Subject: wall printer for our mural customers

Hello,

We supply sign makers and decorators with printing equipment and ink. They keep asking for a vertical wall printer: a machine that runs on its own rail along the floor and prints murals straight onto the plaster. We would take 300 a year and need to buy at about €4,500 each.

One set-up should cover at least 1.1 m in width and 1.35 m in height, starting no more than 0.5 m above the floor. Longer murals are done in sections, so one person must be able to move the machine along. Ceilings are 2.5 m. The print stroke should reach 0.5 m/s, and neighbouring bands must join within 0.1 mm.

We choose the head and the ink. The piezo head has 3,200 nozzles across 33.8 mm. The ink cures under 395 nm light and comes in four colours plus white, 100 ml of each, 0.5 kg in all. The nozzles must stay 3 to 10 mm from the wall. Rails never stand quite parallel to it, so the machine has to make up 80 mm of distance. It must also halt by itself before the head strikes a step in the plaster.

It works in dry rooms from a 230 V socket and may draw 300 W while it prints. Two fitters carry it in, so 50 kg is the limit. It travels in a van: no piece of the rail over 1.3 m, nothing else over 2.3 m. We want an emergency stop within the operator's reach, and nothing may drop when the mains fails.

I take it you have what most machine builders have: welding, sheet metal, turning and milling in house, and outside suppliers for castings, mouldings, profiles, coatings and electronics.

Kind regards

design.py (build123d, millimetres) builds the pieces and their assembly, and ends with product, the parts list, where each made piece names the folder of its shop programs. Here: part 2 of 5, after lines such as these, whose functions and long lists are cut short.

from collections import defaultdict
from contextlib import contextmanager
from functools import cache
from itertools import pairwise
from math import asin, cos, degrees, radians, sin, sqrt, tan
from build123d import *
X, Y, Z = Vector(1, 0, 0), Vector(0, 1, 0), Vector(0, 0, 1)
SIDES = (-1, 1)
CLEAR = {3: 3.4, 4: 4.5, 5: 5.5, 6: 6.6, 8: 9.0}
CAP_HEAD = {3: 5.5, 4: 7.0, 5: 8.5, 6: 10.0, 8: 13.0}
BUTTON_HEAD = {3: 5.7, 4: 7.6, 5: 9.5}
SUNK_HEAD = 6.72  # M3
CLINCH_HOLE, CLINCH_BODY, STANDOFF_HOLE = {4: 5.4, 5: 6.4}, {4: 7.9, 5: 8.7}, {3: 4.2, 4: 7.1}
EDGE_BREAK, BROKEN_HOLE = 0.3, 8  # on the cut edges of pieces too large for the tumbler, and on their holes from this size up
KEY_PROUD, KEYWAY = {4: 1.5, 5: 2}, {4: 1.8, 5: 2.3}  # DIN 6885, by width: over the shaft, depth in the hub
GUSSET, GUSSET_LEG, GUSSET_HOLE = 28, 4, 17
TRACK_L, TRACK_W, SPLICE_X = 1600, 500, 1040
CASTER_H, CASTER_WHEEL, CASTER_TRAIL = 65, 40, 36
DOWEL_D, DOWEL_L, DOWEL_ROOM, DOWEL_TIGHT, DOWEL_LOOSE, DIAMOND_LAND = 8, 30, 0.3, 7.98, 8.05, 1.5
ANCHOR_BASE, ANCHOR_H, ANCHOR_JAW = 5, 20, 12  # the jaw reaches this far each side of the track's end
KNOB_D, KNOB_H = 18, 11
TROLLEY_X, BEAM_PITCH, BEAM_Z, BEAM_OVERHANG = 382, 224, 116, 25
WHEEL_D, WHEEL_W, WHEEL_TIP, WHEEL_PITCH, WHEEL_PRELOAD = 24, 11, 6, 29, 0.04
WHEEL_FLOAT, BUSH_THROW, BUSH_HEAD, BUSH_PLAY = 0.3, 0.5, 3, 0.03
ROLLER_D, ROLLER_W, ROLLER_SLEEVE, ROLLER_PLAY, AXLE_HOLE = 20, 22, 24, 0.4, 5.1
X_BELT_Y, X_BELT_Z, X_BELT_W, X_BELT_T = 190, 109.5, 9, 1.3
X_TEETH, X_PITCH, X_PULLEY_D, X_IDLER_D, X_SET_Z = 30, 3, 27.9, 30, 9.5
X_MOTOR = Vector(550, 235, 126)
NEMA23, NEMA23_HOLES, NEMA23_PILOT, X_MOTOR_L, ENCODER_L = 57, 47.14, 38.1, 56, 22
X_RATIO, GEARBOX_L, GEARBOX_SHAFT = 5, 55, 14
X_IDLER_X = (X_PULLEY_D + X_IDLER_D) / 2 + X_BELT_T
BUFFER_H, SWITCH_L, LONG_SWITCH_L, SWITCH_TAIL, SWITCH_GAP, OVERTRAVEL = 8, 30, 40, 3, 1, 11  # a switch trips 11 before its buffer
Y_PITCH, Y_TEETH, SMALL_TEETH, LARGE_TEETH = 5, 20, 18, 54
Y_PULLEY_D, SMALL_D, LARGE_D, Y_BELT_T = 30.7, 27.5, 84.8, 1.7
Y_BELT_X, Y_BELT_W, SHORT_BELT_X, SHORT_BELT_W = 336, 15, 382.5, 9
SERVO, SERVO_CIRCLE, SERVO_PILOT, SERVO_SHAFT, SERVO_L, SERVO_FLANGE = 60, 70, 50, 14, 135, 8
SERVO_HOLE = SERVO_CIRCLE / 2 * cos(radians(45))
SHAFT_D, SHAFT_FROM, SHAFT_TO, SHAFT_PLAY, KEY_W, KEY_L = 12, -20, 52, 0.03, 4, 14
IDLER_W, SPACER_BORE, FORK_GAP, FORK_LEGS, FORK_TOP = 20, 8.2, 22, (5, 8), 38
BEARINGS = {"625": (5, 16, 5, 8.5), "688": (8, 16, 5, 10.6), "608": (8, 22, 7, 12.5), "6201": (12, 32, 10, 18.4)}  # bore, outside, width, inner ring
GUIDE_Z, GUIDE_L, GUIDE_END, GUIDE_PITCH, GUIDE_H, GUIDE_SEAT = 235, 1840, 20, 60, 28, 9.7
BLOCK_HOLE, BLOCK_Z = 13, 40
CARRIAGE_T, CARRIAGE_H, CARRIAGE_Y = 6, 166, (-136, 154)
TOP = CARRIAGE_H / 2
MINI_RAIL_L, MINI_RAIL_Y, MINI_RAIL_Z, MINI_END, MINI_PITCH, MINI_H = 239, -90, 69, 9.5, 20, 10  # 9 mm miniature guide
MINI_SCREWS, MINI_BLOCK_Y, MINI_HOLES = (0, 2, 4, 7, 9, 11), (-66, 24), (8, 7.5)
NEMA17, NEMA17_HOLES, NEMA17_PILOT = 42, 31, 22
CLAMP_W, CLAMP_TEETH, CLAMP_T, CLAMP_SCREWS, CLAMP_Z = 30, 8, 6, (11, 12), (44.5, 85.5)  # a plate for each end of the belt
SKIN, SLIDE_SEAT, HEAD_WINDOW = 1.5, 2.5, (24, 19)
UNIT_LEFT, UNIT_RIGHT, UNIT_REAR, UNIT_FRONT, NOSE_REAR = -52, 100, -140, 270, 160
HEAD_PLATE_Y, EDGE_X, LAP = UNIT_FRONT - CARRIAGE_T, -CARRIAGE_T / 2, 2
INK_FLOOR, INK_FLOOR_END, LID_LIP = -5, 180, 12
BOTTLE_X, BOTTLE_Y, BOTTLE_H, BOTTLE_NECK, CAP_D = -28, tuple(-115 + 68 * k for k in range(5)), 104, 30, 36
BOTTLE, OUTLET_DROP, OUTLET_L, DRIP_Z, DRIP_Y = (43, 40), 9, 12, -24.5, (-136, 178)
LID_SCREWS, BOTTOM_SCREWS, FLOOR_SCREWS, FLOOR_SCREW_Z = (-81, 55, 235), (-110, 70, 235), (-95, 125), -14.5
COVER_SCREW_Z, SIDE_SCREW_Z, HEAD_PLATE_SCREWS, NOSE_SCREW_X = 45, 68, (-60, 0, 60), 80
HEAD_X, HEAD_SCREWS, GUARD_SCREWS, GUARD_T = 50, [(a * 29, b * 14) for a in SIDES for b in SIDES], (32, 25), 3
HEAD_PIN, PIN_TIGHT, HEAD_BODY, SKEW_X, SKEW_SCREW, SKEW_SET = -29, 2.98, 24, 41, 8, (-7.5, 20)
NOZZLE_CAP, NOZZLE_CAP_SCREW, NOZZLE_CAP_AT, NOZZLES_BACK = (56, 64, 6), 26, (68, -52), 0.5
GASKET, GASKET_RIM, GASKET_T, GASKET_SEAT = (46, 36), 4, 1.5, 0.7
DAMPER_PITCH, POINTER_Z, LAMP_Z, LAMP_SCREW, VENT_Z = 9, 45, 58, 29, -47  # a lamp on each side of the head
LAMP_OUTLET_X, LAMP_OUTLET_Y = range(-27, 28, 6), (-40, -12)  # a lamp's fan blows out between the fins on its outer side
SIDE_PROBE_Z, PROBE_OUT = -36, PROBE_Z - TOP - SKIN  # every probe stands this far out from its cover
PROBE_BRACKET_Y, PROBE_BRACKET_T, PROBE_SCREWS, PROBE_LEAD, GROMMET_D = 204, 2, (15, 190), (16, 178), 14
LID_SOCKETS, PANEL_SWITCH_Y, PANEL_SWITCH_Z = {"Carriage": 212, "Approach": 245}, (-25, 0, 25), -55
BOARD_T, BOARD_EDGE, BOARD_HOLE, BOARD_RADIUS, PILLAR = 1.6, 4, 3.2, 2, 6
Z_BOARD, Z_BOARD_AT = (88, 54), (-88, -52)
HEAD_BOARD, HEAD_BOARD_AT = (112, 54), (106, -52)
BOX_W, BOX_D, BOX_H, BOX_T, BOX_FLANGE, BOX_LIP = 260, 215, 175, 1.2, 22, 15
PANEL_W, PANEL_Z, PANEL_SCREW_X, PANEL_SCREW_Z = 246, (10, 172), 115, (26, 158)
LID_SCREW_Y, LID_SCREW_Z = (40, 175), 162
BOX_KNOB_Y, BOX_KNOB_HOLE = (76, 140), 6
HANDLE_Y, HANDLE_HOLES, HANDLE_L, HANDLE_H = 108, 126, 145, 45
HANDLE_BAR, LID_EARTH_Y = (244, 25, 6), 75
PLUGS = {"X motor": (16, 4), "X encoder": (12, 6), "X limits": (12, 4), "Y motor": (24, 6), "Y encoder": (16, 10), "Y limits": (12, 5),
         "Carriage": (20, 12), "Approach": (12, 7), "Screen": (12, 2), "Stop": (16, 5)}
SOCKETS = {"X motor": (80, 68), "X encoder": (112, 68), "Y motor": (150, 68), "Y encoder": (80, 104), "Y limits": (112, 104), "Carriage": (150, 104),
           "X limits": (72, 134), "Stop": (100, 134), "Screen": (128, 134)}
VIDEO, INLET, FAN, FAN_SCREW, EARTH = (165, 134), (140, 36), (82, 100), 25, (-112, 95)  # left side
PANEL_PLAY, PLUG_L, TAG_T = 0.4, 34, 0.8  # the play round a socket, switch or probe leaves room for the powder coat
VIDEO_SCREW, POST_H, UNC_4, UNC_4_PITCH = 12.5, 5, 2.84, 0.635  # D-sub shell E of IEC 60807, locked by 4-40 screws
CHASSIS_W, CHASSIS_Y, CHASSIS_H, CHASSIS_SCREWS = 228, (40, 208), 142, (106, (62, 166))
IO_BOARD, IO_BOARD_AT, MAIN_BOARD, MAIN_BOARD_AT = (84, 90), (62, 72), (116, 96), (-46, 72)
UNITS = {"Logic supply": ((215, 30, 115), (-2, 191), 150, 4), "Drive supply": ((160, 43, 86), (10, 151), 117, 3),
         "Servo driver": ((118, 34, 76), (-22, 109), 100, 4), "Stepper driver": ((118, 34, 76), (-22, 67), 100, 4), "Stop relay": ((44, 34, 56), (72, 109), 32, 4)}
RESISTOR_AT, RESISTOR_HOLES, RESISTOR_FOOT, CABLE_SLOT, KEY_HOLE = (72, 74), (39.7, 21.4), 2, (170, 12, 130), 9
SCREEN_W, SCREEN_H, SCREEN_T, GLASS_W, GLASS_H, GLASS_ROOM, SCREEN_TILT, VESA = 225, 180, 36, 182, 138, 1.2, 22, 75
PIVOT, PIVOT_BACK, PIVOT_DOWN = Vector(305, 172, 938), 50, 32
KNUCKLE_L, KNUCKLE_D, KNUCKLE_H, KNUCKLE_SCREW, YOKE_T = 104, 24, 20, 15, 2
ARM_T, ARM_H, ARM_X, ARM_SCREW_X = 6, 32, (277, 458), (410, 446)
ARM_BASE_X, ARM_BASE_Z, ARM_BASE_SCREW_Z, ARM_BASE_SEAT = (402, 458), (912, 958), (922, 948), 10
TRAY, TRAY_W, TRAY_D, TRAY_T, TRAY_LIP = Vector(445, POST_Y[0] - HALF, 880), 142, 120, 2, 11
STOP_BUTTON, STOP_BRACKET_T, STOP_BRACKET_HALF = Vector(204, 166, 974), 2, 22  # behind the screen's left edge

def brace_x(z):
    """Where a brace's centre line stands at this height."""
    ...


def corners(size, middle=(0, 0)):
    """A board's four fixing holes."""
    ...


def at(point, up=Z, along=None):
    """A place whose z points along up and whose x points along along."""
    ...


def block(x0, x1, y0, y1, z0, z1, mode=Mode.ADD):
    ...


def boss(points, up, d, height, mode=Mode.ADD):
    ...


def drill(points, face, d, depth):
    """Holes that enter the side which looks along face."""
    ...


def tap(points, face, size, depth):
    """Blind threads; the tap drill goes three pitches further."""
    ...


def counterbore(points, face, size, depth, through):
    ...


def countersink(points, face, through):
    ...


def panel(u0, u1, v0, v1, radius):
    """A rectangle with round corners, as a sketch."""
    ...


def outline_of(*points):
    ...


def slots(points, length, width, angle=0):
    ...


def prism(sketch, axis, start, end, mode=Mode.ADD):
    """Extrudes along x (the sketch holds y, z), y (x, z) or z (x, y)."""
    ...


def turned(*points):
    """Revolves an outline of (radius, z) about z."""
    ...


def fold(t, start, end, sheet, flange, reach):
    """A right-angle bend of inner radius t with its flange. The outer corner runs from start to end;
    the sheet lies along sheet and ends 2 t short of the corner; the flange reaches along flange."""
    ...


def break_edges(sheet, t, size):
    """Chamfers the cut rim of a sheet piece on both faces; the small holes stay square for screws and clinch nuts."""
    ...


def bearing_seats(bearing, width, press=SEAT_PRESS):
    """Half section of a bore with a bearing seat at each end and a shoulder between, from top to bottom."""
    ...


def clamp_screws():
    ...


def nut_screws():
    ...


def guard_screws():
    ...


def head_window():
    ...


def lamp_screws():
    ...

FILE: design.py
def skew_screws():
    return [(HEAD_X + SKEW_X, s * SKEW_SCREW) for s in SIDES]


def make_head_plate():
    """Faces the wall: the printhead, a lamp over and one under it, and an M12 x 1 pointer look through it"""
    t, left, right = CARRIAGE_T, UNIT_LEFT + SKIN, UNIT_RIGHT - SKIN
    with BuildPart() as piece:
        prism(panel(left, right, -TOP, TOP, 2), "y", 0, t)
        prism(Pos(HEAD_X, 0) * head_window(), "y", 0, t, Mode.SUBTRACT)
        for s in SIDES:
            prism(panel(HEAD_X - 21, HEAD_X + 21, s * LAMP_Z - 15, s * LAMP_Z + 15, 2), "y", 0, t, Mode.SUBTRACT)
        drill([(BOTTLE_X, t, POINTER_Z)], Y, 12, t)
        drill([(x, t, z) for x, z in guard_screws()] + [(HEAD_X + x, t, z) for x, z in HEAD_SCREWS], Y, 3, t)
        drill([(HEAD_X + HEAD_PIN, t, 0)], Y, PIN_TIGHT, t)
        drill([(HEAD_X, t, s * NOZZLE_CAP_SCREW) for s in SIDES], Y, CLEAR[4], t)
        countersink([(EDGE_X, t, z) for z in HEAD_PLATE_SCREWS] + [(x, t, z) for x, z in lamp_screws() + skew_screws()], Y, t)
        for s in SIDES:
            tap([(NOSE_SCREW_X, t / 2, s * TOP)], Z * s, 3, 7)
        tap([(right, t / 2, s * COVER_SCREW_Z) for s in SIDES], X, 3, 7)
        tap([(left, t / 2, s * SIDE_SCREW_Z) for s in SIDES], -X, 3, 7)
    return piece.part


def make_skew_block():
    """Its two set screws turn the printhead about its dowel until the bands join"""
    y, z = SKEW_SET
    with BuildPart() as piece:
        prism(panel(-5.5, 5.5, -z - 5, z + 5, 1), "y", -12, 0)
        drill([(0, 0, s * SKEW_SCREW) for s in SIDES], Y, 3, 12)
        drill([(5.5, y, s * z) for s in SIDES], X, 3, 11)
    return piece.part


def probe_screws():
    return [(HEAD_X + s * PROBE_SCREWS[0], PROBE_SCREWS[1]) for s in SIDES]


def make_probe_bracket():
    """On the nose cover and the board cover; holds an M18 probe ahead of the unit"""
    t, half, high, screw = PROBE_BRACKET_T, PROBE_SCREWS[0] + 7, PROBE_OUT, PROBE_SCREWS[1] - PROBE_BRACKET_Y
    with BuildPart() as piece:
        block(-half, half, screw - 7, -2 * t, 0, t)
        fold(t, (-half, 0, 0), (half, 0, 0), -Y, Z, high + 14)
        drill([(s * PROBE_SCREWS[0], screw, 0) for s in SIDES], -Z, CLEAR[4], t)
        drill([(0, 0, high)], Y, 18 + PANEL_PLAY, t)
    return piece.part


def make_nozzle_guard():
    """Stands 0.5 proud of the nozzles"""
    with BuildPart() as piece:
        prism(panel(-40, 40, -33, 33, 5), "y", 0, GUARD_T)
        prism(head_window(), "y", 0, GUARD_T, Mode.SUBTRACT)
        countersink([(x - HEAD_X, GUARD_T, z) for x, z in guard_screws()], Y, GUARD_T)
        drill([(0, 0, s * NOZZLE_CAP_SCREW) for s in SIDES], -Y, 4, GUARD_T)
    return piece.part


def gasket_outline(inset=0):
    return panel(inset - GASKET[0] / 2, GASKET[0] / 2 - inset, inset - GASKET[1] / 2, GASKET[1] / 2 - inset, max(4.5 - inset, 0.5))


def make_nozzle_cap():
    """Screwed to the guard it shuts out air and light, and a syringe on its valve draws ink through the head.
    While the machine prints it rides on the board cover"""
    wide, high, t = NOZZLE_CAP
    with BuildPart() as piece:
        prism(panel(-wide / 2, wide / 2, -high / 2, high / 2, 4), "z", 0, t)
        prism(gasket_outline(-0.2), "z", 0, GASKET_SEAT, Mode.SUBTRACT)
        drill([(0, s * NOZZLE_CAP_SCREW, t) for s in SIDES], Z, CLEAR[4], t)
        drill([(0, 0, t)], Z, 5, t)
    return piece.part


def make_ink_holder(edge_break=EDGE_BREAK):
    """The bottles stand on its floor between its wall and the slide plate, their outlets through it."""
    t, left, rear, plate = SKIN, UNIT_LEFT, UNIT_REAR, -CARRIAGE_T
    low, high = INK_FLOOR - t, TOP - t
    with BuildPart() as piece:
        block(left, left + t, rear + 2 * t, UNIT_FRONT, low + 2 * t, high)
        fold(t, (left, rear, low + 2 * t), (left, rear, high), Y, X, LAP / 2 - left)
        fold(t, (left, rear + 2 * t, low), (left, INK_FLOOR_END, low), Z, X, plate - left - 2 * t)
        fold(t, (plate, rear + 2 * t, INK_FLOOR), (plate, INK_FLOOR_END, INK_FLOOR), -X, -Z, 16)
        block(left, left + t, INK_FLOOR_END, INK_FLOOR_END + 2, low, low + 3 * t, Mode.SUBTRACT)
        prism(slots([(BOTTLE_X, y + OUTLET_L / 2) for y in BOTTLE_Y], OUTLET_L, 9, 90), "z", low, INK_FLOOR, Mode.SUBTRACT)
        drill([(plate, y, FLOOR_SCREW_Z) for y in FLOOR_SCREWS], X, CLEAR[3], t)
        drill([(EDGE_X, rear, COVER_SCREW_Z)], -Y, CLEAR[3], t)
        drill([(left, HEAD_PLATE_Y + CARRIAGE_T / 2, SIDE_SCREW_Z)], -X, CLEAR[3], t)
        block(left, left + t, UNIT_FRONT, UNIT_FRONT + LAP, low + 2 * t, high)
        break_edges(piece, t, edge_break)
    return piece.part


def make_drip_tray():
    """Under the outlets and tubes; it sheds a leak past both ends of the boards"""
    t, left, right, high = SKIN, UNIT_LEFT + SKIN + 1, -CARRIAGE_T - SKIN, FLOOR_SCREW_Z - DRIP_Z + 6
    with BuildPart() as piece:
        block(left + 2 * t, right - 2 * t, *DRIP_Y, DRIP_Z, DRIP_Z + t)
        for x, inward, d in ((left, X, 7), (right, -X, CLEAR[3])):
            fold(t, (x, DRIP_Y[0], DRIP_Z), (x, DRIP_Y[1], DRIP_Z), inward, Z, high)
            drill([(x, y, FLOOR_SCREW_Z) for y in FLOOR_SCREWS], -inward, d, t)
    return piece.part


def make_ink_lid(edge_break=EDGE_BREAK):
    t, left, rear, top = SKIN, UNIT_LEFT - SKIN - 0.2, UNIT_REAR - SKIN - 0.2, TOP + SKIN
    with BuildPart() as piece:
        block(left + 2 * t, LAP, rear + 2 * t, UNIT_FRONT + LAP, TOP, top)
        fold(t, (left, rear + 2 * t, top), (left, UNIT_FRONT + LAP, top), X, -Z, LID_LIP)
        fold(t, (left + 2 * t, rear, top), (LAP, rear, top), Y, -Z, LID_LIP)
        drill([(BOTTLE_X, y, top) for y in BOTTLE_Y], Z, BOTTLE_NECK + 1, t)
        for name, y in LID_SOCKETS.items():
            drill([(BOTTLE_X, y, top)], Z, PLUGS[name][0] + PANEL_PLAY, t)
        drill([(EDGE_X, y, top) for y in LID_SCREWS], Z, CLEAR[3], t)
        break_edges(piece, t, edge_break)
    return piece.part


def parked_cap_screws():
    return [(NOZZLE_CAP_AT[0] + s * NOZZLE_CAP_SCREW, NOZZLE_CAP_AT[1]) for s in SIDES]


def side_probe_screws():
    return [(PROBE_SCREWS[1], SIDE_PROBE_Z + s * PROBE_SCREWS[0]) for s in SIDES]


def make_board_cover(edge_break=EDGE_BREAK):
    """Closes the room under the bottles; jog buttons, the parked nozzle cap, a probe and air inlets on its left side"""
    t, left, rear, low, front = SKIN, UNIT_LEFT, UNIT_REAR, -TOP - SKIN, UNIT_FRONT + LAP
    high = INK_FLOOR - t - 0.3
    with BuildPart() as piece:
        block(left, left + t, rear + 2 * t, front, low + 2 * t, high)
        fold(t, (left, rear, low + 2 * t), (left, rear, high), Y, X, LAP / 2 - left)
        fold(t, (left, rear + 2 * t, low), (left, front, low), Z, X, LAP - left)
        drill([(EDGE_X, y, low) for y in BOTTOM_SCREWS], -Z, CLEAR[3], t)
        drill([(EDGE_X, rear, -COVER_SCREW_Z)], -Y, CLEAR[3], t)
        drill([(left, HEAD_PLATE_Y + CARRIAGE_T / 2, -SIDE_SCREW_Z)], -X, CLEAR[3], t)
        drill([(left, y, PANEL_SWITCH_Z) for y in PANEL_SWITCH_Y[:2]], -X, 7 + PANEL_PLAY, t)
        drill([(left, PANEL_SWITCH_Y[2], PANEL_SWITCH_Z)], -X, 6 + PANEL_PLAY, t)
        drill([(left, y, z) for y, z in parked_cap_screws() + side_probe_screws()], -X, CLINCH_HOLE[4], t)
        prism(slots([(y, VENT_Z) for y in (*range(110, 160, 10), *range(210, 260, 10))], 40, 4, 90), "x", left, left + t, Mode.SUBTRACT)
        break_edges(piece, t, edge_break)
    return piece.part


def make_nose_cover():
    """Round the printhead, on the wall's side of the mast."""
    t, right, top, front, edge = SKIN, UNIT_RIGHT, TOP + SKIN, UNIT_FRONT + LAP, HEAD_PLATE_Y + CARRIAGE_T / 2
    with BuildPart() as piece:
        block(right - t, right, NOSE_REAR + 2 * t, front, 2 * t - top, top - 2 * t)
        fold(t, (right, NOSE_REAR, 2 * t - top), (right, NOSE_REAR, top - 2 * t), Y, -X, right - 0.5)
        for s in SIDES:
            fold(t, (right, NOSE_REAR + 2 * t, s * top), (right, front, s * top), Z * -s, -X, right - LAP - 0.5)
            drill([(NOSE_SCREW_X, edge, s * top)], Z * s, CLEAR[3], t)
            drill([(x, y, s * top) for x, y in probe_screws()], Z * s, CLINCH_HOLE[4], t)
            drill([(*PROBE_LEAD, s * top)], Z * s, GROMMET_D, t)
        drill([(right, edge, s * COVER_SCREW_Z) for s in SIDES], X, CLEAR[3], t)
        drill([(right, y, z) for y, z in side_probe_screws()], X, CLINCH_HOLE[4], t)
        prism(slots([(y, s * (LAMP_Z + 2)) for y in range(206, 256, 8) for s in SIDES], 26, 4, 90), "x", right - t, right, Mode.SUBTRACT)  # the lamps' air enters here
        prism(slots([(HEAD_X + x, HEAD_PLATE_Y + sum(LAMP_OUTLET_Y) / 2) for x in LAMP_OUTLET_X], 26, 4, 90), "z", -top, top, Mode.SUBTRACT)  # and leaves in line with their fins
    return piece.part


def bare_board(size):
    with BuildPart() as piece:
        prism(panel(-size[0] / 2, size[0] / 2, -size[1] / 2, size[1] / 2, BOARD_RADIUS), "z", 0, BOARD_T)
        drill([(x, y, 0) for x, y in corners(size)], -Z, BOARD_HOLE, BOARD_T)
    return piece.part


def make_z_controller():
    """Reads the probes, drives the approach's stepper, and halts lift and traverse before a step in the wall"""
    return bare_board(Z_BOARD)


def make_io_board():
    """Isolates the limit switches and switches the lift's brake"""
    return bare_board(IO_BOARD)


# ======================================================================== Control box


def chassis_screws():
    return [(s * CHASSIS_SCREWS[0], y) for s in SIDES for y in CHASSIS_SCREWS[1]]


def fan_screws():
    return [(FAN[0] + a * FAN_SCREW, FAN[1] + b * FAN_SCREW) for a in SIDES for b in SIDES]


def make_box_tub(edge_break=EDGE_BREAK):
    """Floor, sides and back of the control box; plugs on the right, mains and fan on the left. Four knobs from below hold it on the trolley."""
    t, half, r = BOX_T, BOX_W / 2, 2 * BOX_T
    with BuildPart() as piece:
        block(r - half, half - r, r, BOX_D - r, 0, t)
        fold(t, (r - half, BOX_D, 0), (half - r, BOX_D, 0), -Y, Z, BOX_H - t)
        fold(t, (BOX_FLANGE + 0.5 - half, 0, 0), (half - BOX_FLANGE - 0.5, 0, 0), Y, Z, BOX_LIP)
        for s in SIDES:
            x = s * half
            fold(t, (x, r, 0), (x, BOX_D - r, 0), X * -s, Z, BOX_H)
            fold(t, (x, 0, r + 0.5), (x, 0, BOX_H), Y, X * -s, BOX_FLANGE)
            drill([(x, y, LID_SCREW_Z) for y in LID_SCREW_Y], X * s, CLEAR[4], t)
            drill([(s * PANEL_SCREW_X, 0, z) for z in PANEL_SCREW_Z], -Y, CLINCH_HOLE[4], t)
            drill([(s * BEAM_PITCH / 2, y, 0) for y in BOX_KNOB_Y], -Z, CLINCH_HOLE[5], t)
        drill([(x, y, 0) for x, y in chassis_screws()], -Z, STANDOFF_HOLE[4], t)
        drill([(*EARTH, 0)], -Z, 4, t)
        drill([(x, y, 0) for x, y in unit_screws(3) + unit_screws(4)], -Z, KEY_HOLE, t)  # a unit is changed with the chassis in place
        for name, (y, z) in SOCKETS.items():
            drill([(half, y, z)], X, PLUGS[name][0] + PANEL_PLAY, t)
        prism(panel(VIDEO[0] - 10, VIDEO[0] + 10, VIDEO[1] - 5.5, VIDEO[1] + 5.5, 1.5), "x", half - t, half, Mode.SUBTRACT)
        prism(slots([VIDEO], 2 * VIDEO_SCREW, 3.2), "x", half - t, half, Mode.SUBTRACT)
        prism(panel(INLET[0] - 24, INLET[0] + 24, INLET[1] - 14, INLET[1] + 14, 1), "x", -half, t - half, Mode.SUBTRACT)
        drill([(-half, y, z) for y, z in fan_screws()], -X, CLEAR[4], t)
        prism(slots([(FAN[0] + 7 * k, FAN[1]) for k in range(-3, 4)], 34, 4.5, 90), "x", -half, t - half, Mode.SUBTRACT)
        prism(slots([(10 * k, 145) for k in range(11)], 24, 5, 90), "y", BOX_D - t, BOX_D, Mode.SUBTRACT)
        break_edges(piece, t, edge_break)
    return piece.part


def make_box_lid(edge_break=EDGE_BREAK):
    """Sits between the tub's sides; the handle screws to it from below."""
    t, half, r = BOX_T, BOX_W / 2 - BOX_T, 2 * BOX_T
    lip = BOX_W / 2 - BOX_FLANGE - 0.5
    with BuildPart() as piece:
        block(r - half, half - r, r, BOX_D, BOX_H - t, BOX_H)
        fold(t, (-lip, 0, BOX_H), (lip, 0, BOX_H), Y, -Z, BOX_LIP)
        for s in SIDES:
            fold(t, (s * half, r + 0.5, BOX_H), (s * half, BOX_D - t - 0.5, BOX_H), X * -s, -Z, BOX_FLANGE)
            drill([(s * half, y, LID_SCREW_Z) for y in LID_SCREW_Y], X * s, CLINCH_HOLE[4], t)
        drill([(s * HANDLE_HOLES / 2, HANDLE_Y, BOX_H) for s in SIDES], Z, CLEAR[6], t)
        drill([(-half, LID_EARTH_Y, LID_SCREW_Z)], -X, 4, t)
        break_edges(piece, t, edge_break)
    return piece.part


def make_handle_bar():
    """Under the lid; takes the handle's pull out to the sides"""
    length, width, thick = HANDLE_BAR
    with BuildPart() as piece:
        prism(panel(-length / 2, length / 2, -width / 2, width / 2, 3), "z", -thick, 0)
        drill([(s * HANDLE_HOLES / 2, 0, 0) for s in SIDES], Z, CLEAR[6], thick)
    return piece.part


def make_front_panel(edge_break=EDGE_BREAK):
    with BuildPart() as piece:
        prism(panel(-PANEL_W / 2, PANEL_W / 2, *PANEL_Z, 2), "y", -BOX_T, 0)
        drill([(s * PANEL_SCREW_X, 0, z) for s in SIDES for z in PANEL_SCREW_Z], Y, CLEAR[4], BOX_T)
        break_edges(piece, BOX_T, edge_break)
    return piece.part


def unit_screws(size):
    return [(x + s * holes / 2, y) for _, (x, y), holes, screw in UNITS.values() if screw == size for s in SIDES]


def resistor_screws(middle=(0, 0)):
    return [(middle[0] + s * RESISTOR_HOLES[0] / 2, middle[1] + s * RESISTOR_HOLES[1] / 2) for s in SIDES]


def cable_slot(grow=0):
    length, width, z = CABLE_SLOT
    return slots([(0, z)], length, width + 2 * grow)


def make_chassis():
    """Supplies and drivers stand on its floor; the boards face the front panel on its upright"""
    t, half, (front, back) = BOX_T, CHASSIS_W / 2, CHASSIS_Y
    with BuildPart() as piece:
        block(-half, half, front + 2 * t, back, 0, t)
        fold(t, (-half, front, 0), (half, front, 0), Y, Z, CHASSIS_H)
        drill([(x, y, 0) for x, y in chassis_screws() + unit_screws(4)], -Z, CLEAR[4], t)
        drill([(x, y, 0) for x, y in unit_screws(3) + resistor_screws(RESISTOR_AT)], -Z, CLEAR[3], t)
        drill([(x, front, z) for x, z in corners(MAIN_BOARD, MAIN_BOARD_AT) + corners(IO_BOARD, IO_BOARD_AT)], -Y, STANDOFF_HOLE[3], t)
        prism(cable_slot(), "y", front, front + t, Mode.SUBTRACT)
        prism(panel(-half - 1, 10 - half, EARTH[1] - 10, EARTH[1] + 10, 0.5), "z", 0, t, Mode.SUBTRACT)
    return piece.part


# ======================================================================== Screen arm and tray


def arm_base_screws():
    return [(brace_x(z), z) for z in ARM_BASE_SCREW_Z]


ARM_BASE = Vector(sum(ARM_BASE_X) / 2, PIVOT.Y + KNUCKLE_D / 2 + ARM_T, PIVOT.Z)


def make_arm_base():
    """Clamps the tray's tab to the near brace; its two holes lean with the brace."""
    depth, half = TRAY.Y - TRAY_T - ARM_BASE.Y, (ARM_BASE_X[1] - ARM_BASE_X[0]) / 2
    with BuildPart() as piece:
        prism(panel(-half, half, *[z - PIVOT.Z for z in ARM_BASE_Z], 3), "y", 0, depth)
        counterbore([(x - ARM_BASE.X, 0, z - PIVOT.Z) for x, z in arm_base_screws()], -Y, 6, depth - ARM_BASE_SEAT, depth)
        tap([(x - ARM_BASE.X, 0, 0) for x in ARM_SCREW_X], -Y, 5, 12)
    return piece.part


def make_screen_arm():
    with BuildPart() as piece:
        prism(panel(*[x - PIVOT.X for x in ARM_X], -ARM_H / 2, ARM_H / 2, 4), "y", 0, ARM_T)
        drill([(x - PIVOT.X, 0, 0) for x in ARM_SCREW_X] + [(s * KNUCKLE_SCREW, 0, 0) for s in SIDES], -Y, CLEAR[5], ARM_T)
    return piece.part


def make_stop_bracket():
    """Behind the screen arm; holds the emergency stop at the operator's hand"""
    t, half, back = STOP_BRACKET_T, STOP_BRACKET_HALF, PIVOT.Y + KNUCKLE_D / 2 + ARM_T
    x, y, z = STOP_BUTTON - (PIVOT.X, back, PIVOT.Z)
    end, low = KNUCKLE_SCREW + 9, -ARM_H / 2
    with BuildPart() as piece:
        prism(outline_of((x + 2 * t, z - half), (x + 50, low), (end, low), (end, -low), (x + 24, z + half), (x + 2 * t, z + half)), "y", 0, t)
        fold(t, (x, t, z - half), (x, t, z + half), X, -Y, t - y + 20)
        drill([(s * KNUCKLE_SCREW, 0, 0) for s in SIDES], -Y, CLEAR[5], t)
        drill([(x, y, z)], -X, 22 + PANEL_PLAY, t)
    return piece.part


def make_knuckle():
    """Two screws clamp the yoke's ears to its ends at the chosen tilt"""
    with BuildPart() as piece:
        Box(KNUCKLE_L, KNUCKLE_D, KNUCKLE_H)
        for s in SIDES:
            tap([(s * KNUCKLE_L / 2, 0, 0)], X * s, 6, 13)
        tap([(s * KNUCKLE_SCREW, KNUCKLE_D / 2, 0) for s in SIDES], Y, 5, 12)
    return piece.part


def make_screen_yoke():
    """VESA 75 plate with two ears"""
    t, half, tall, root = YOKE_T, KNUCKLE_L / 2 + YOKE_T, 46, 14
    with BuildSketch() as ear:
        Polygon((root, -tall), (PIVOT_BACK, -PIVOT_DOWN - 10), (PIVOT_BACK, 10 - PIVOT_DOWN), (root, 0), align=None)
        with Locations((PIVOT_BACK, -PIVOT_DOWN)):
            Circle(10)
            Circle(CLEAR[6] / 2, mode=Mode.SUBTRACT)
    with BuildPart() as piece:
        block(2 * t - half, half - 2 * t, 0, t, -tall, tall)
        for s in SIDES:
            fold(t, (s * half, 0, -tall), (s * half, 0, 0), X * -s, Y, root)
            prism(ear.sketch, "x", s * (half - t / 2) - t / 2, s * (half - t / 2) + t / 2)
        drill([(a * VESA / 2, 0, b * VESA / 2) for a in SIDES for b in SIDES], -Y, CLEAR[4], t)
        drill([(0, 0, 0)], -Y, 50, t)
    return piece.part


def make_tray():
    t, half, r = TRAY_T, TRAY_W / 2, 2 * TRAY_T
    (left, right), (low, high) = [x - TRAY.X for x in ARM_BASE_X], [z - TRAY.Z for z in ARM_BASE_Z]
    with BuildPart() as piece:
        block(r - half, half - r, r - TRAY_D, -r, 0, t)
        fold(t, (r - half, 0, 0), (half - r, 0, 0), -Y, Z, TRAY_LIP)
        fold(t, (r - half, -TRAY_D, 0), (half - r, -TRAY_D, 0), Y, Z, TRAY_LIP)
        for s in SIDES:
            fold(t, (s * half, r - TRAY_D, 0), (s * half, -r, 0), X * -s, Z, TRAY_LIP)
        prism(panel(left, right, r, high, 3), "y", -t, 0)
        prism(outline_of((r - half, TRAY_LIP), (half - r, TRAY_LIP), (right, low), (left, low)), "y", -t, 0)  # spreads a lean on the tray
        drill([(x - TRAY.X, 0, z - TRAY.Z) for x, z in arm_base_screws()], Y, CLEAR[6], t)
    return piece.part


# ======================================================================== Bought: fasteners and bearings

ORIGIN = [(0, 0, 0)]


def hexagon(across):
    with BuildSketch() as outline:
        RegularPolygon(across / 2, 6, major_radius=False)
    return outline.sketch


def make_cap_screw(size, length):
    with BuildPart() as piece:
        turned((0, -length), (size / 2, -length), (size / 2, 0), (CAP_HEAD[size] / 2, 0), (CAP_HEAD[size] / 2, size), (0, size))
        prism(hexagon(0.8 * size), "z", 0.45 * size, size, Mode.SUBTRACT)
    return piece.part


def make_button_screw(size, length):
    r, high = BUTTON_HEAD[size] / 2, 0.55 * size
    with BuildPart() as piece:
        turned((0, -length), (size / 2, -length), (size / 2, 0), (r, 0), (r, 0.15 * high), (0.8 * r, 0.6 * high), (0.42 * r, high), (0, high))
        prism(hexagon(0.6 * size), "z", 0.3 * high, high, Mode.SUBTRACT)
    return piece.part


def make_countersunk_screw(size, length):
    with BuildPart() as piece:
        turned((0, -length), (size / 2, -length), (size / 2, (size - SUNK_HEAD) / 2), (SUNK_HEAD / 2, 0), (0, 0))
        prism(hexagon(2), "z", -1.3, 0, Mode.SUBTRACT)
    return piece.part


def make_set_screw(size, length):
    with BuildPart() as piece:
        boss(ORIGIN, -Z, size, length)
        prism(hexagon(size / 2), "z", -0.4 * length, 0, Mode.SUBTRACT)
    return piece.part


def make_nut(size, across, height):
    with BuildPart() as piece:
        prism(hexagon(across), "z", 0, height)
        drill(ORIGIN, -Z, size, height)
    return piece.part


def make_dowel(d, length, lead_in):
    with BuildPart() as piece:
        boss(ORIGIN, Z, d, length)
        chamfer(piece.edges().filter_by(GeomType.CIRCLE), lead_in)
    return piece.part


def make_diamond_pin():
    """Its free half locates in x only, and leaves the gauge to the round dowel."""
    r, land = DOWEL_D / 2, DIAMOND_LAND / 2
    with BuildPart() as piece:
        add(make_dowel(DOWEL_D, DOWEL_L, 0.8))
        for s in SIDES:
            prism(outline_of((-r, s * land), (0, s * 0.7 * r), (r, s * land), (r, s * r), (-r, s * r)), "z", DOWEL_L / 2, DOWEL_L, Mode.SUBTRACT)
    return piece.part


def make_eccentric_bush():
    """Turned by its hexagon, it sets a V-wheel into the slot; the wheel floats on it to the slot's height."""
    half, ring = WHEEL_W / 2 + WHEEL_FLOAT, BEARINGS["688"][3]
    with BuildPart() as piece:
        boss([(0, 0, -half)], Z, BEARINGS["688"][0] - BUSH_PLAY, 2 * half)
        boss([(0, 0, -half)], -Z, ring - 0.6, 0.5)
        prism(hexagon(10), "z", -half - BUSH_HEAD, -half - 0.5)
        drill([(BUSH_THROW, 0, half)], Z, AXLE_HOLE, 2 * half + BUSH_HEAD)
    return piece.part


def make_key():
    with BuildPart() as piece:
        prism(slots([(0, 0)], KEY_L - KEY_W, KEY_W), "z", -KEY_W, 0)
    return piece.part


def make_ring(bore, outside, height):
    with BuildPart() as piece:
        boss(ORIGIN, Z, outside, height)
        drill(ORIGIN, -Z, bore, height)
    return piece.part


def make_inner_ring(size):
    bore, _, width, ring = BEARINGS[size]
    return make_ring(bore, ring, width)


def make_outer_ring(size):
    _, outside, width, ring = BEARINGS[size]
    return make_ring(ring + 0.1, outside, width)


def make_slot_nut(size, slot, length):
    """Slides along x in a slot whose mouth is at z = 0; its spring ball keeps it where it is put."""
    wide, top, bend, low = slot["wide"] - 0.4, -slot["lip"], -slot["chamber"], 1 - slot["floor"]
    with BuildPart() as piece:
        prism(outline_of((-wide, top), (-wide, bend), (bend - low - wide, low), (wide + low - bend, low), (wide, bend), (wide, top)), "x", -length / 2, length / 2)
        drill(ORIGIN, Z, size, slot["floor"])
        with Locations(at(((length + size) / 4, 0, low), -Z)):
            Cone(1.1, 0.4, 1, align=(Align.CENTER, Align.CENTER, Align.MIN))
    return piece.part


def make_clinch_nut(size):
    r, shank, body = size / 2, CLINCH_HOLE[size] / 2, CLINCH_BODY[size] / 2
    with BuildPart() as piece:
        turned((r, -0.9), (shank, -0.9), (shank, 0), (body, 0), (body, 2), (r, 2))
    return piece.part


def make_earth_stud():
    with BuildPart() as piece:
        boss(ORIGIN, Z, 4, 12)
    return piece.part


def make_pillar(height):
    with BuildPart() as piece:
        prism(hexagon(5), "z", 0, height)
        boss(ORIGIN, -Z, 3, 5)
        drill([(0, 0, height)], Z, 3, 5.2)
    return piece.part


def make_gusset():
    """Die-cast corner bracket for the 30 series; its legs lie along x and z."""
    size, leg, half = GUSSET, GUSSET_LEG, GUSSET / 2
    with BuildPart() as piece:
        prism(outline_of((0, 0), (size, 0), (size, leg), (leg, size), (0, size)), "y", -half, half)
        block(leg, size, 3 - half, half - 3, leg, size, Mode.SUBTRACT)
        drill([(GUSSET_HOLE, 0, 0)], -Z, CLEAR[6], leg)
        drill([(0, 0, GUSSET_HOLE)], -X, CLEAR[6], leg)
    return piece.part

def make_thumb_screw():
    with BuildPart() as piece:
        turned((0, -8), (3, -8), (3, 0), (7, 0), (7, 5), (11, 6), (11, 15), (9, 17), (0, 17))
        drill([(12 * cos(radians(a)), 12 * sin(radians(a)), 17) for a in range(0, 360, 60)], Z, 5, 12)
    return piece.part


def make_knob(size, length, d=KNOB_D, high=KNOB_H):
    r = d / 2
    with BuildPart() as piece:
        turned((0, -length), (size / 2, -length), (size / 2, 0), (0.7 * r, 0), (0.7 * r, 2), (r, 3), (r, high - 1), (r - 1, high), (0, high))
        drill([((r + 0.3) * cos(radians(a)), (r + 0.3) * sin(radians(a)), high) for a in range(0, 360, 30)], Z, 2, high)
    return piece.part


def make_buffer():
    with BuildPart() as piece:
        turned((0, -6), (2, -6), (2, 0), (6, 0), (6, BUFFER_H - 1), (5, BUFFER_H), (0, BUFFER_H))
    return piece.part


def make_caster():
    """Swivel fork with brake pedal, M8 stem and a levelling foot that is screwed down to the floor."""
    axle, trail = CASTER_WHEEL / 2 - CASTER_H, CASTER_TRAIL
    with BuildSketch() as cheek:
        Polygon((-13, -12), (-13, -19), (trail - 6, axle - 5), (trail + 7, axle + 3), (trail + 2, -20), (16, -12), align=None)
        with Locations((trail, axle)):
            Circle(8)
    with BuildPart() as piece:
        boss(ORIGIN, Z, 8, 8)
        prism(hexagon(14), "z", -4, 0)
        turned((0, -14), (15, -14), (16, -11), (16, -7), (12, -4), (0, -4))
        prism(cheek.sketch, "y", -12, 12)
        block(-20, 60, -10, 10, -70, -15, Mode.SUBTRACT)
        prism(outline_of((18, -16), (18, -18), (trail, -23), (trail + 16, -21), (trail + 16, -19), (trail, -21)), "y", -10, 10)
        boss([(trail, -14, axle)], Y, 6, 28)
        turned((0, -CASTER_H), (13, -CASTER_H), (13, 4 - CASTER_H), (6, 8 - CASTER_H), (6, 13 - CASTER_H), (4, 13 - CASTER_H), (4, -14), (0, -14))
    return piece.part


def make_caster_wheel():
    with BuildPart() as piece:
        boss([(0, -9, 0)], Y, CASTER_WHEEL, 18)
        fillet(piece.edges().filter_by(GeomType.CIRCLE), 4)
        for s in SIDES:
            drill([(0, 9 * s, 0)], Y * s, 28, 2)
            boss([(0, 0, 0)], Y * s, 12, 9.8)
        drill([(0, 10, 0)], Y, 6.1, 20)
    return piece.part


# ======================================================================== Bought: drives and guides


def square_body(size, corner):
    with BuildSketch() as outline:
        Rectangle(size, size)
        chamfer(outline.vertices(), corner)
    return outline.sketch


def make_geared_stepper():
    """Gearbox, motor and encoder, from the output face backward."""
    hole, half, motor, end = NEMA23_HOLES / 2, NEMA23 / 2, GEARBOX_L + X_MOTOR_L, GEARBOX_L + X_MOTOR_L + ENCODER_L
    with BuildPart() as piece:
        prism(panel(-half, half, -half, half, 4), "z", -5, 0)
        boss([(0, 0, -5)], -Z, NEMA23 - 2, GEARBOX_L - 15)
        prism(square_body(NEMA23, 8), "z", -motor, 10 - GEARBOX_L)
        prism(square_body(NEMA23 - 3, 8), "z", -end, -motor)
        boss(ORIGIN, Z, NEMA23_PILOT, 1.6)
        drill([(a * hole, b * hole, -5) for a in SIDES for b in SIDES], Z, 10.5, end)
        drill([(a * hole, b * hole, 0) for a in SIDES for b in SIDES], Z, 4.8, 5)
        drill([(0, 0, 1.6)], Z, GEARBOX_SHAFT + 0.06, 14)
        drill([(0, 0, -12)], Z, 36.4, 18)
        drill([(0, 0, -30)], Z, 8.06, motor - 35.7)
        drill([(0, 0, -GEARBOX_L - 10)], Z, 30.4, X_MOTOR_L - 20)
    return piece.part


def make_geared_rotor():
    with BuildPart() as piece:
        boss([(0, 0, -30.2)], -Z, 8, GEARBOX_L + X_MOTOR_L - 36.2)
        boss([(0, 0, -GEARBOX_L - 10.1)], -Z, 30, X_MOTOR_L - 20.2)
    return piece.part


def make_gearbox_shaft():
    """Planet carrier and output shaft with its key."""
    r = GEARBOX_SHAFT / 2
    with BuildPart() as piece:
        turned((0, -29.9), (18, -29.9), (18, -12.1), (r, -12.1), (r, 27.5), (r - 0.5, 28), (0, 28))
        block(r - 1, r + KEY_PROUD[5], -2.5, 2.5, 4, 24)
    return piece.part


def make_servo():
    half = SERVO / 2
    with BuildPart() as piece:
        prism(panel(-half, half, -half, half, 5), "z", -SERVO_FLANGE, 0)
        prism(square_body(SERVO, 8), "z", 26 - SERVO_L, -SERVO_FLANGE)
        boss([(0, 0, -SERVO_L)], Z, SERVO - 4, 26)
        boss(ORIGIN, Z, SERVO_PILOT, 3)
        block(-half - 10, -half, -10, 10, -100, -78)
        block(-half - 10, -half + 4, -9, 9, -130, -113)
        drill([(a * SERVO_HOLE, b * SERVO_HOLE, 0) for a in SIDES for b in SIDES], Z, CLEAR[5], SERVO_FLANGE)
        drill([(a * SERVO_HOLE, b * SERVO_HOLE, -SERVO_FLANGE) for a in SIDES for b in SIDES], Z, 10.5, SERVO_L)
        drill([(0, 0, 3)], Z, SERVO_SHAFT + 0.06, 103.3)
        drill([(0, 0, -20)], Z, 30.6, 45)
    return piece.part


def make_servo_rotor():
    with BuildPart() as piece:
        boss([(0, 0, -100)], Z, SERVO_SHAFT, 130)
        boss([(0, 0, -64.9)], Z, 30, 44.8)
        block(6, 9, -2.5, 2.5, 12, 29)
    return piece.part


def make_stepper_17():
    hole = NEMA17_HOLES / 2
    with BuildPart() as piece:
        prism(square_body(NEMA17, 4), "z", -40, 0)
        boss(ORIGIN, Z, NEMA17_PILOT, 2)
        drill([(a * hole, b * hole, 0) for a in SIDES for b in SIDES], Z, 3, 4.5)
        drill([(0, 0, 2)], Z, 8.06, 37.3)
        drill([(0, 0, -8)], Z, 24.3, 22)
    return piece.part


def make_lead_screw():
    with BuildPart() as piece:
        boss([(0, 0, -35)], Z, 8, 35 + 130)
        boss([(0, 0, -29.9)], Z, 24, 21.8)
    return piece.part


def make_lead_nut():
    with BuildPart() as piece:
        turned((4.03, -11), (5.1, -11), (5.1, 0), (11, 0), (11, 3.5), (4.03, 3.5))
        drill([(x, y, 0) for x, y in nut_screws()], -Z, CLEAR[3], 3.5)
    return piece.part


def toothed_wheel(teeth, pitch, d, belt):
    """Rim and flanges of an HTD pulley, about its belt's middle."""
    half = belt / 2 + 0.3
    with BuildSketch() as rim:
        Circle(d / 2)
        with PolarLocations(d / 2 - 0.1 * pitch, teeth):
            Circle(0.31 * pitch, mode=Mode.SUBTRACT)
    prism(rim.sketch, "z", -half, half)
    boss([(0, 0, half), (0, 0, -half - 1)], Z, d + 1.2 * pitch, 1)


def make_pulley(teeth, pitch, d, belt, bore, hub_d, hub_l, key, set_z):
    """The hub lies toward +z; the keyway and an M4 set screw over it toward +x."""
    with BuildPart() as piece:
        toothed_wheel(teeth, pitch, d, belt)
        boss([(0, 0, hub_l)], -Z, hub_d, hub_l - belt / 2 - 0.3)
        drill([(0, 0, hub_l)], Z, bore, hub_l + belt)
        drill([(0, 0, set_z)], -X, 4, d / 2 if set_z < belt / 2 else hub_d / 2)
        block(0, bore / 2 + KEYWAY[key], -key / 2, key / 2, -belt, hub_l, Mode.SUBTRACT)
    return piece.part


def make_top_idler():
    with BuildPart() as piece:
        toothed_wheel(Y_TEETH, Y_PITCH, Y_PULLEY_D, Y_BELT_W)
        boss([(0, 0, -IDLER_W / 2)], Z, 26, IDLER_W)
        revolve(Plane.XZ * outline_of((0, IDLER_W / 2), (0, -IDLER_W / 2), *bearing_seats("608", IDLER_W)[::-1]), Axis.Z, mode=Mode.SUBTRACT)
    return piece.part


def wrap(r1, r2, centres):
    """All that a taut line encloses round two wheels, one above the other."""
    lean = asin((r2 - r1) / centres)
    a, b = (r1 * cos(lean), -r1 * sin(lean)), (r2 * cos(lean), centres - r2 * sin(lean))
    with BuildSketch() as outline:
        with BuildLine():
            Line(a, b)
            ThreePointArc(b, (0, centres + r2), (-b[0], b[1]))
            Line((-b[0], b[1]), (-a[0], a[1]))
            ThreePointArc((-a[0], a[1]), (0, -r1), a)
        make_face()
    return outline.sketch


def make_belt_loop(d1, d2, centres, width):
    """The belt's back, lying on the pulleys' tips; its teeth are left off"""
    with BuildPart() as piece:
        prism(wrap(d1 / 2 + Y_BELT_T, d2 / 2 + Y_BELT_T, centres), "x", -width / 2, width / 2)
        prism(wrap(d1 / 2, d2 / 2, centres), "x", -width / 2, width / 2, Mode.SUBTRACT)
    return piece.part


def make_traverse_belt():
    """Fast at both ends of the track, and led round the motor's pulley by two idlers; teeth left off"""
    idler, pulley = (X_IDLER_D + X_BELT_T) / 2, (X_PULLEY_D + X_BELT_T) / 2
    x, top = X_MOTOR.X, X_MOTOR.Y - X_BELT_Y
    with BuildSketch() as band:
        with BuildLine():
            for s, end in zip(SIDES, (-ANCHOR_JAW, TRACK_L + ANCHOR_JAW)):
                Line((end, 0), (x + s * X_IDLER_X, 0))
                RadiusArc((x + s * X_IDLER_X, 0), (x + s * pulley, idler), s * idler)
                Line((x + s * pulley, idler), (x + s * pulley, top))
            ThreePointArc((x - pulley, top), (x, top + pulley), (x + pulley, top))
        trace(line_width=X_BELT_T)
    with BuildPart() as piece:
        prism(band.sketch, "z", -X_BELT_W / 2, X_BELT_W / 2)
    return piece.part


def make_belt_jaw():
    with BuildPart() as piece:
        Box(2 * ANCHOR_JAW, 3, X_BELT_W)
    return piece.part


def make_belt_clamp():
    """Its grooves take the teeth of one end of the belt."""
    half, long = CLAMP_W / 2, CLAMP_TEETH * Y_PITCH / 2
    with BuildPart() as piece:
        prism(panel(-half, half, -long, long, 1), "y", 0, CLAMP_T)
        drill([(half, 0.1 * Y_PITCH, (k + 0.5) * Y_PITCH - long) for k in range(CLAMP_TEETH)], X, 0.62 * Y_PITCH, CLAMP_W)
        drill([(x, 0, z) for x, z in clamp_screws()], -Y, CLEAR[4], CLAMP_T)
    return piece.part


def rail_section(width, height, groove_z, groove_r, play=0.0):
    with BuildSketch() as outline:
        Rectangle(width + 2 * play, height + play, align=(Align.CENTER, Align.MIN))
        with Locations(*[(s * (width / 2 + play), groove_z) for s in SIDES]):
            Circle(groove_r, mode=Mode.SUBTRACT)
    return outline.sketch


def make_guide_rail():
    holes = [(x, 0, 15) for x in range(GUIDE_END, GUIDE_L, GUIDE_PITCH)]
    with BuildPart() as piece:
        prism(rail_section(15, 15, 10, 2), "x", 0, GUIDE_L)
        drill(holes, Z, CLEAR[4], 15)
        drill(holes, Z, 7.5, 15 - GUIDE_SEAT)
    return piece.part


def make_guide_block():
    with BuildPart() as piece:
        block(-19.7, 19.7, -17, 17, 4.3, GUIDE_H)
        block(-30.7, 30.7, -16.5, 16.5, 4.6, GUIDE_H - 0.6)
        prism(rail_section(15, 15, 10, 2, 0.03), "x", -31, 31, Mode.SUBTRACT)
        drill([(a * BLOCK_HOLE, b * BLOCK_HOLE, GUIDE_H) for a in SIDES for b in SIDES], Z, 4, 5)
    return piece.part


def make_mini_rail():
    holes = [(MINI_END + k * MINI_PITCH, 0, 6.5) for k in range(12)]
    with BuildPart() as piece:
        prism(rail_section(9, 6.5, 4.5, 0.8), "x", 0, MINI_RAIL_L)
        drill(holes, Z, 3.5, 6.5)
        drill(holes, Z, 6, 3.5)
    return piece.part


def make_mini_block():
    with BuildPart() as piece:
        block(-15, 15, -10, 10, 2, MINI_H)
        block(-20, 20, -9.8, 9.8, 2.2, MINI_H - 0.3)
        prism(rail_section(9, 6.5, 4.5, 0.8, 0.03), "x", -20, 20, Mode.SUBTRACT)
        drill([(a * MINI_HOLES[0], b * MINI_HOLES[1], MINI_H) for a in SIDES for b in SIDES], Z, 3, 3)
    return piece.part


# ======================================================================== Bought: ink, sensors and electrics


def make_barrel(d, length, tail):
    """A threaded sensor that looks along +z from z = 0."""
    with BuildPart() as piece:
        boss(ORIGIN, -Z, d, length)
        boss([(0, 0, -length)], -Z, 0.6 * d, tail)
        drill(ORIGIN, Z, 0.75 * d, 0.3)
    return piece.part


def damper_x():
    return [DAMPER_PITCH * k for k in range(-2, 3)]


def make_printhead():
    """Nozzles toward +y; five ink spikes behind."""
    with BuildPart() as piece:
        prism(panel(-34.5, 34.5, -29.5, 29.5, 3), "y", -4, 0)
        prism(panel(-23.5, 23.5, -18.5, 18.5, 2), "y", 0, CARRIAGE_T + GUARD_T - NOZZLES_BACK)
        prism(panel(-HEAD_BODY, HEAD_BODY, -HEAD_BODY, HEAD_BODY, 2), "y", -26, -4)
        boss([(x, -26, 0) for x in damper_x()], -Y, 3, 7)
        drill([(x, 0, z) for x, z in HEAD_SCREWS], Y, 3.8, 4)
        drill([(HEAD_PIN, 0, 0)], Y, 3.04, 4)
    return piece.part


def make_damper():
    """Its valve opens only when the nozzles draw, so the bottles may stand above them."""
    with BuildSketch() as side:
        with Locations((-13, 0)):
            Circle(13)
        add(panel(-36, -13, -4, 13, 3))
        add(panel(-8, 0, -5, 5, 1))
    with BuildPart() as piece:
        prism(side.sketch, "x", -4, 4)
        boss([(0, -30, 13)], Z, 3, 7)
        drill(ORIGIN, Y, 3, 8)
    return piece.part


def make_lamp():
    with BuildPart() as piece:
        block(-34, 34, -50, 0, -19, 19)
        prism(panel(-20.5, 20.5, -14.5, 14.5, 2), "y", 0, CARRIAGE_T)
        for x in LAMP_OUTLET_X:
            block(x - 1.5, x + 1.5, *LAMP_OUTLET_Y, -19, -4, Mode.SUBTRACT)
        drill([(0, -50, 0)], -Y, 34, 3)
        drill([(s * LAMP_SCREW, 0, 0) for s in SIDES], Y, 3, 8)
    return piece.part


def make_bottle():
    """Square, so that the holder's walls keep it from turning with its cap; its outlet shuts when the tube is pulled off."""
    x, y, neck, shoulder = BOTTLE[0] / 2, BOTTLE[1] / 2, BOTTLE_NECK / 2, TOP - INK_FLOOR - 0.3
    with BuildPart() as piece:
        prism(panel(-x, x, -y, y, 3), "z", 0, shoulder)
        chamfer(piece.edges().group_by(Axis.Z)[0], 1.5)
        boss([(0, 0, shoulder)], Z, BOTTLE_NECK, BOTTLE_H - shoulder)
        boss(ORIGIN, -Z, 8, OUTLET_DROP + 3)
        boss([(0, 0, -OUTLET_DROP)], Y, 3.2, OUTLET_L)
        prism(panel(1.2 - x, x - 1.2, 1.2 - y, y - 1.2, 2), "z", 2, shoulder - 1.2, Mode.SUBTRACT)
        drill([(0, 0, BOTTLE_H)], Z, 2 * neck - 3, BOTTLE_H - shoulder + 2)
        drill([(0, 0, 2)], Z, 2.4, OUTLET_DROP + 3.2)
        drill([(0, OUTLET_L, -OUTLET_DROP)], Y, 1.6, OUTLET_L)
    return piece.part


def make_bottle_cap():
    r = CAP_D / 2
    with BuildPart() as piece:
        turned((BOTTLE_NECK / 2, -13), (r, -13), (r, 1.5), (r - 1.5, 3), (0.5, 3), (0.5, 0), (BOTTLE_NECK / 2, 0))
        drill([((r + 0.4) * cos(radians(a)), (r + 0.4) * sin(radians(a)), 3) for a in range(0, 360, 20)], Z, 2, 13)
    return piece.part


def make_gasket():
    with BuildPart() as piece:
        prism(gasket_outline(), "z", GASKET_SEAT - GASKET_T, GASKET_SEAT)
        prism(gasket_outline(GASKET_RIM), "z", GASKET_SEAT - GASKET_T, GASKET_SEAT, Mode.SUBTRACT)
    return piece.part


def make_luer_valve():
    """Takes a syringe's 6 % cone, ISO 80369-7."""
    with BuildPart() as piece:
        turned((0, -4), (2.5, -4), (2.5, 0), (3.3, 0), (3.3, 10), (3.9, 10), (3.9, 11), (0, 11))
        prism(hexagon(8), "z", 0, 3)
        drill([(0, 0, 11)], Z, 4.3, 7.5)
        drill([(0, 0, 11)], Z, 2, 15)
    return piece.part


def make_grommet():
    r, lip = GROMMET_D / 2, 1.2
    with BuildPart() as piece:
        turned((r - 2.5, lip), (r + lip, lip), (r + lip, 0), (r, 0), (r, -SKIN), (r + lip, -SKIN), (r, -SKIN - lip), (r - 2.5, -SKIN - lip))
    return piece.part


def make_head_board():
    with BuildPart() as piece:
        add(bare_board(HEAD_BOARD))
        block(-10, 8, -9, 9, BOARD_T, 4)
        block(-48, -34, -16, 16, BOARD_T, 12)
        block(-28, -18, -20, 20, BOARD_T, 9)
        for y in (-24, 19):
            block(-10, 26, y, y + 5, BOARD_T, 7)
        block(30, 47, -17, 17, BOARD_T, 5)
        for y in range(-17, 17, 4):
            block(30, 47, y, y + 2, 5, 17)
    return piece.part


def make_main_board():
    with BuildPart() as piece:
        add(bare_board(MAIN_BOARD))
        block(-14, 14, -14, 14, BOARD_T, 4.5)
        block(22, 40, -10, 2, BOARD_T, 3)
        block(-56, -40, -20, -6, BOARD_T, 13)
        block(-56, -36, 4, 18, BOARD_T, 11)
        for x in range(-44, 40, 23):
            block(x, x + 18, 37, 45, BOARD_T, 11)
        block(46, 55, -28, 28, BOARD_T, 10)
        boss([(x, -34, BOARD_T) for x in (-20, -6, 8)], Z, 10, 13)
    return piece.part


def make_chassis_unit(name):
    (length, thick, height), _, holes, screw = UNITS[name]
    with BuildPart() as piece:
        block(-length / 2, length / 2, -thick / 2, thick / 2, 0, height - 10)
        block(4 - length / 2, length / 2 - 4, -6, 6, height - 10, height)
        for x in range(12 - length // 2, length // 2 - 12, 10):
            block(x, x + 4, thick / 2 - 2, thick / 2, 12, height - 22, Mode.SUBTRACT)
        drill([(s * holes / 2, 0, 0) for s in SIDES], -Z, screw, 6)
    return piece.part


def make_resistor():
    with BuildPart() as piece:
        block(-25, 25, -14.5, 14.5, 0, RESISTOR_FOOT)
        block(-25, 25, -7.5, 7.5, 0, 16)
        boss([(-31, 0, 8)], X, 2.5, 62)
        drill([(x, y, 0) for x, y in resistor_screws()], -Z, 3.2, RESISTOR_FOOT)
    return piece.part


def make_edge_strip():
    with BuildPart() as piece:
        prism(cable_slot(1), "y", -1, BOX_T + 1)
        prism(cable_slot(1) - cable_slot(), "y", 0, BOX_T, Mode.SUBTRACT)
        prism(cable_slot(-1), "y", -1, BOX_T + 1, Mode.SUBTRACT)
    return piece.part


def make_fan():
    with BuildPart() as piece:
        prism(panel(-30, 30, -30, 30, 4), "z", 0, 15)
        drill(ORIGIN, -Z, 57, 15)
        boss([(0, 0, 1)], Z, 26, 13)
        with Locations((0, 0, 7.5)), PolarLocations(20.5, 7):
            Box(18, 13, 1, rotation=(40, 0, 0))
        drill([(a * FAN_SCREW, b * FAN_SCREW, 0) for a in SIDES for b in SIDES], -Z, 4, 15)
    return piece.part


def make_inlet():
    """IEC 60320 C14 with fuse, filter and switch."""
    with BuildPart() as piece:
        prism(panel(-28, 28, -17, 17, 2), "z", 0, 2.5)
        prism(panel(-23.9, 23.9, -13.9, 13.9, 1), "z", -36, 0)
        block(-4, 20.4, -8.2, 8.2, -12, 2.5, Mode.SUBTRACT)
        block(-22, -12, -9, 9, 2.5, 6)
        for s in SIDES:
            prism(outline_of((s * 13.9, -BOX_T), (s * 14.5, -BOX_T), (s * 13.9, -6)), "x", -6, 6)
    return piece.part


def make_mains_plug():
    with BuildPart() as piece:
        block(-3.8, 20.2, -8, 8, -12, 3)
        prism(panel(-5, 21.4, -9.5, 9.5, 3), "z", 3, 18)
        boss([(8, 0, 18)], Z, 11, 8)
    return piece.part


def make_stop_button():
    with BuildPart() as piece:
        turned((0, -40), (10, -40), (10, -14), (11, -14), (11, 0), (14.5, 0), (14.5, 8), (8, 8), (8, 14), (18, 14), (18, 19), (12, 23), (0, 24))
    return piece.part


def pins_of(name):
    shell, count = PLUGS[name]
    r = 0.68 * (shell / 2 - 1.8)
    return [(r * cos(radians(360 * k / count)), r * sin(radians(360 * k / count)), 0) for k in range(count)]


def make_socket(name):
    r = PLUGS[name][0] / 2
    with BuildPart() as piece:
        turned((0, -12), (r - 2, -12), (r - 2, -8), (r, -8), (r, 0), (r + 1.5, 0), (r + 1.5, 2), (r, 2), (r, 8), (r - 1.8, 8), (r - 1.8, 0), (0, 0))
        boss(pins_of(name), Z, r / 6, 6)
    return piece.part


def make_plug(name):
    r = PLUGS[name][0] / 2
    with BuildPart() as piece:
        turned((0, 0), (r - 1.9, 0), (r - 1.9, 8), (r, 8), (r, 2.5), (r + 1.3, 2.5), (r + 1.3, 12), (r - 0.5, 12), (r - 0.5, 28), (0.7 * r, PLUG_L), (0, PLUG_L))
        drill(pins_of(name), -Z, r / 6 + 0.1, 7)
    return piece.part


def make_video_socket():
    with BuildPart() as piece:
        prism(panel(-15.4, 15.4, -6.3, 6.3, 1), "z", -BOX_T - 4, -BOX_T)
        prism(panel(-8.2, 8.2, -4, 4, 2), "z", -14, POST_H)
        drill([(s * VIDEO_SCREW, 0, 0) for s in SIDES], Z, UNC_4, 6)
    return piece.part


def make_jack_post():
    with BuildPart() as piece:
        prism(hexagon(4.75), "z", 0, POST_H)
        boss(ORIGIN, -Z, UNC_4, 6)
        drill([(0, 0, POST_H)], Z, UNC_4, 4.5)
    return piece.part


def make_video_plug():
    with BuildPart() as piece:
        prism(panel(-16.5, 16.5, -7.5, 7.5, 3), "z", POST_H, 17)
        prism(panel(-9, 9, -7.5, 7.5, 3), "z", 17, 28)
        boss([(0, 0, 28)], Z, 10, PLUG_L - 28)
        prism(panel(-8.9, 8.9, -4.7, 4.7, 2.7), "z", 0.3, POST_H)
        prism(panel(-8.3, 8.3, -4.1, 4.1, 2.1), "z", 0, POST_H + 0.3, Mode.SUBTRACT)
        drill([(s * VIDEO_SCREW, 0, 17) for s in SIDES], Z, 3.2, 17)
    return piece.part
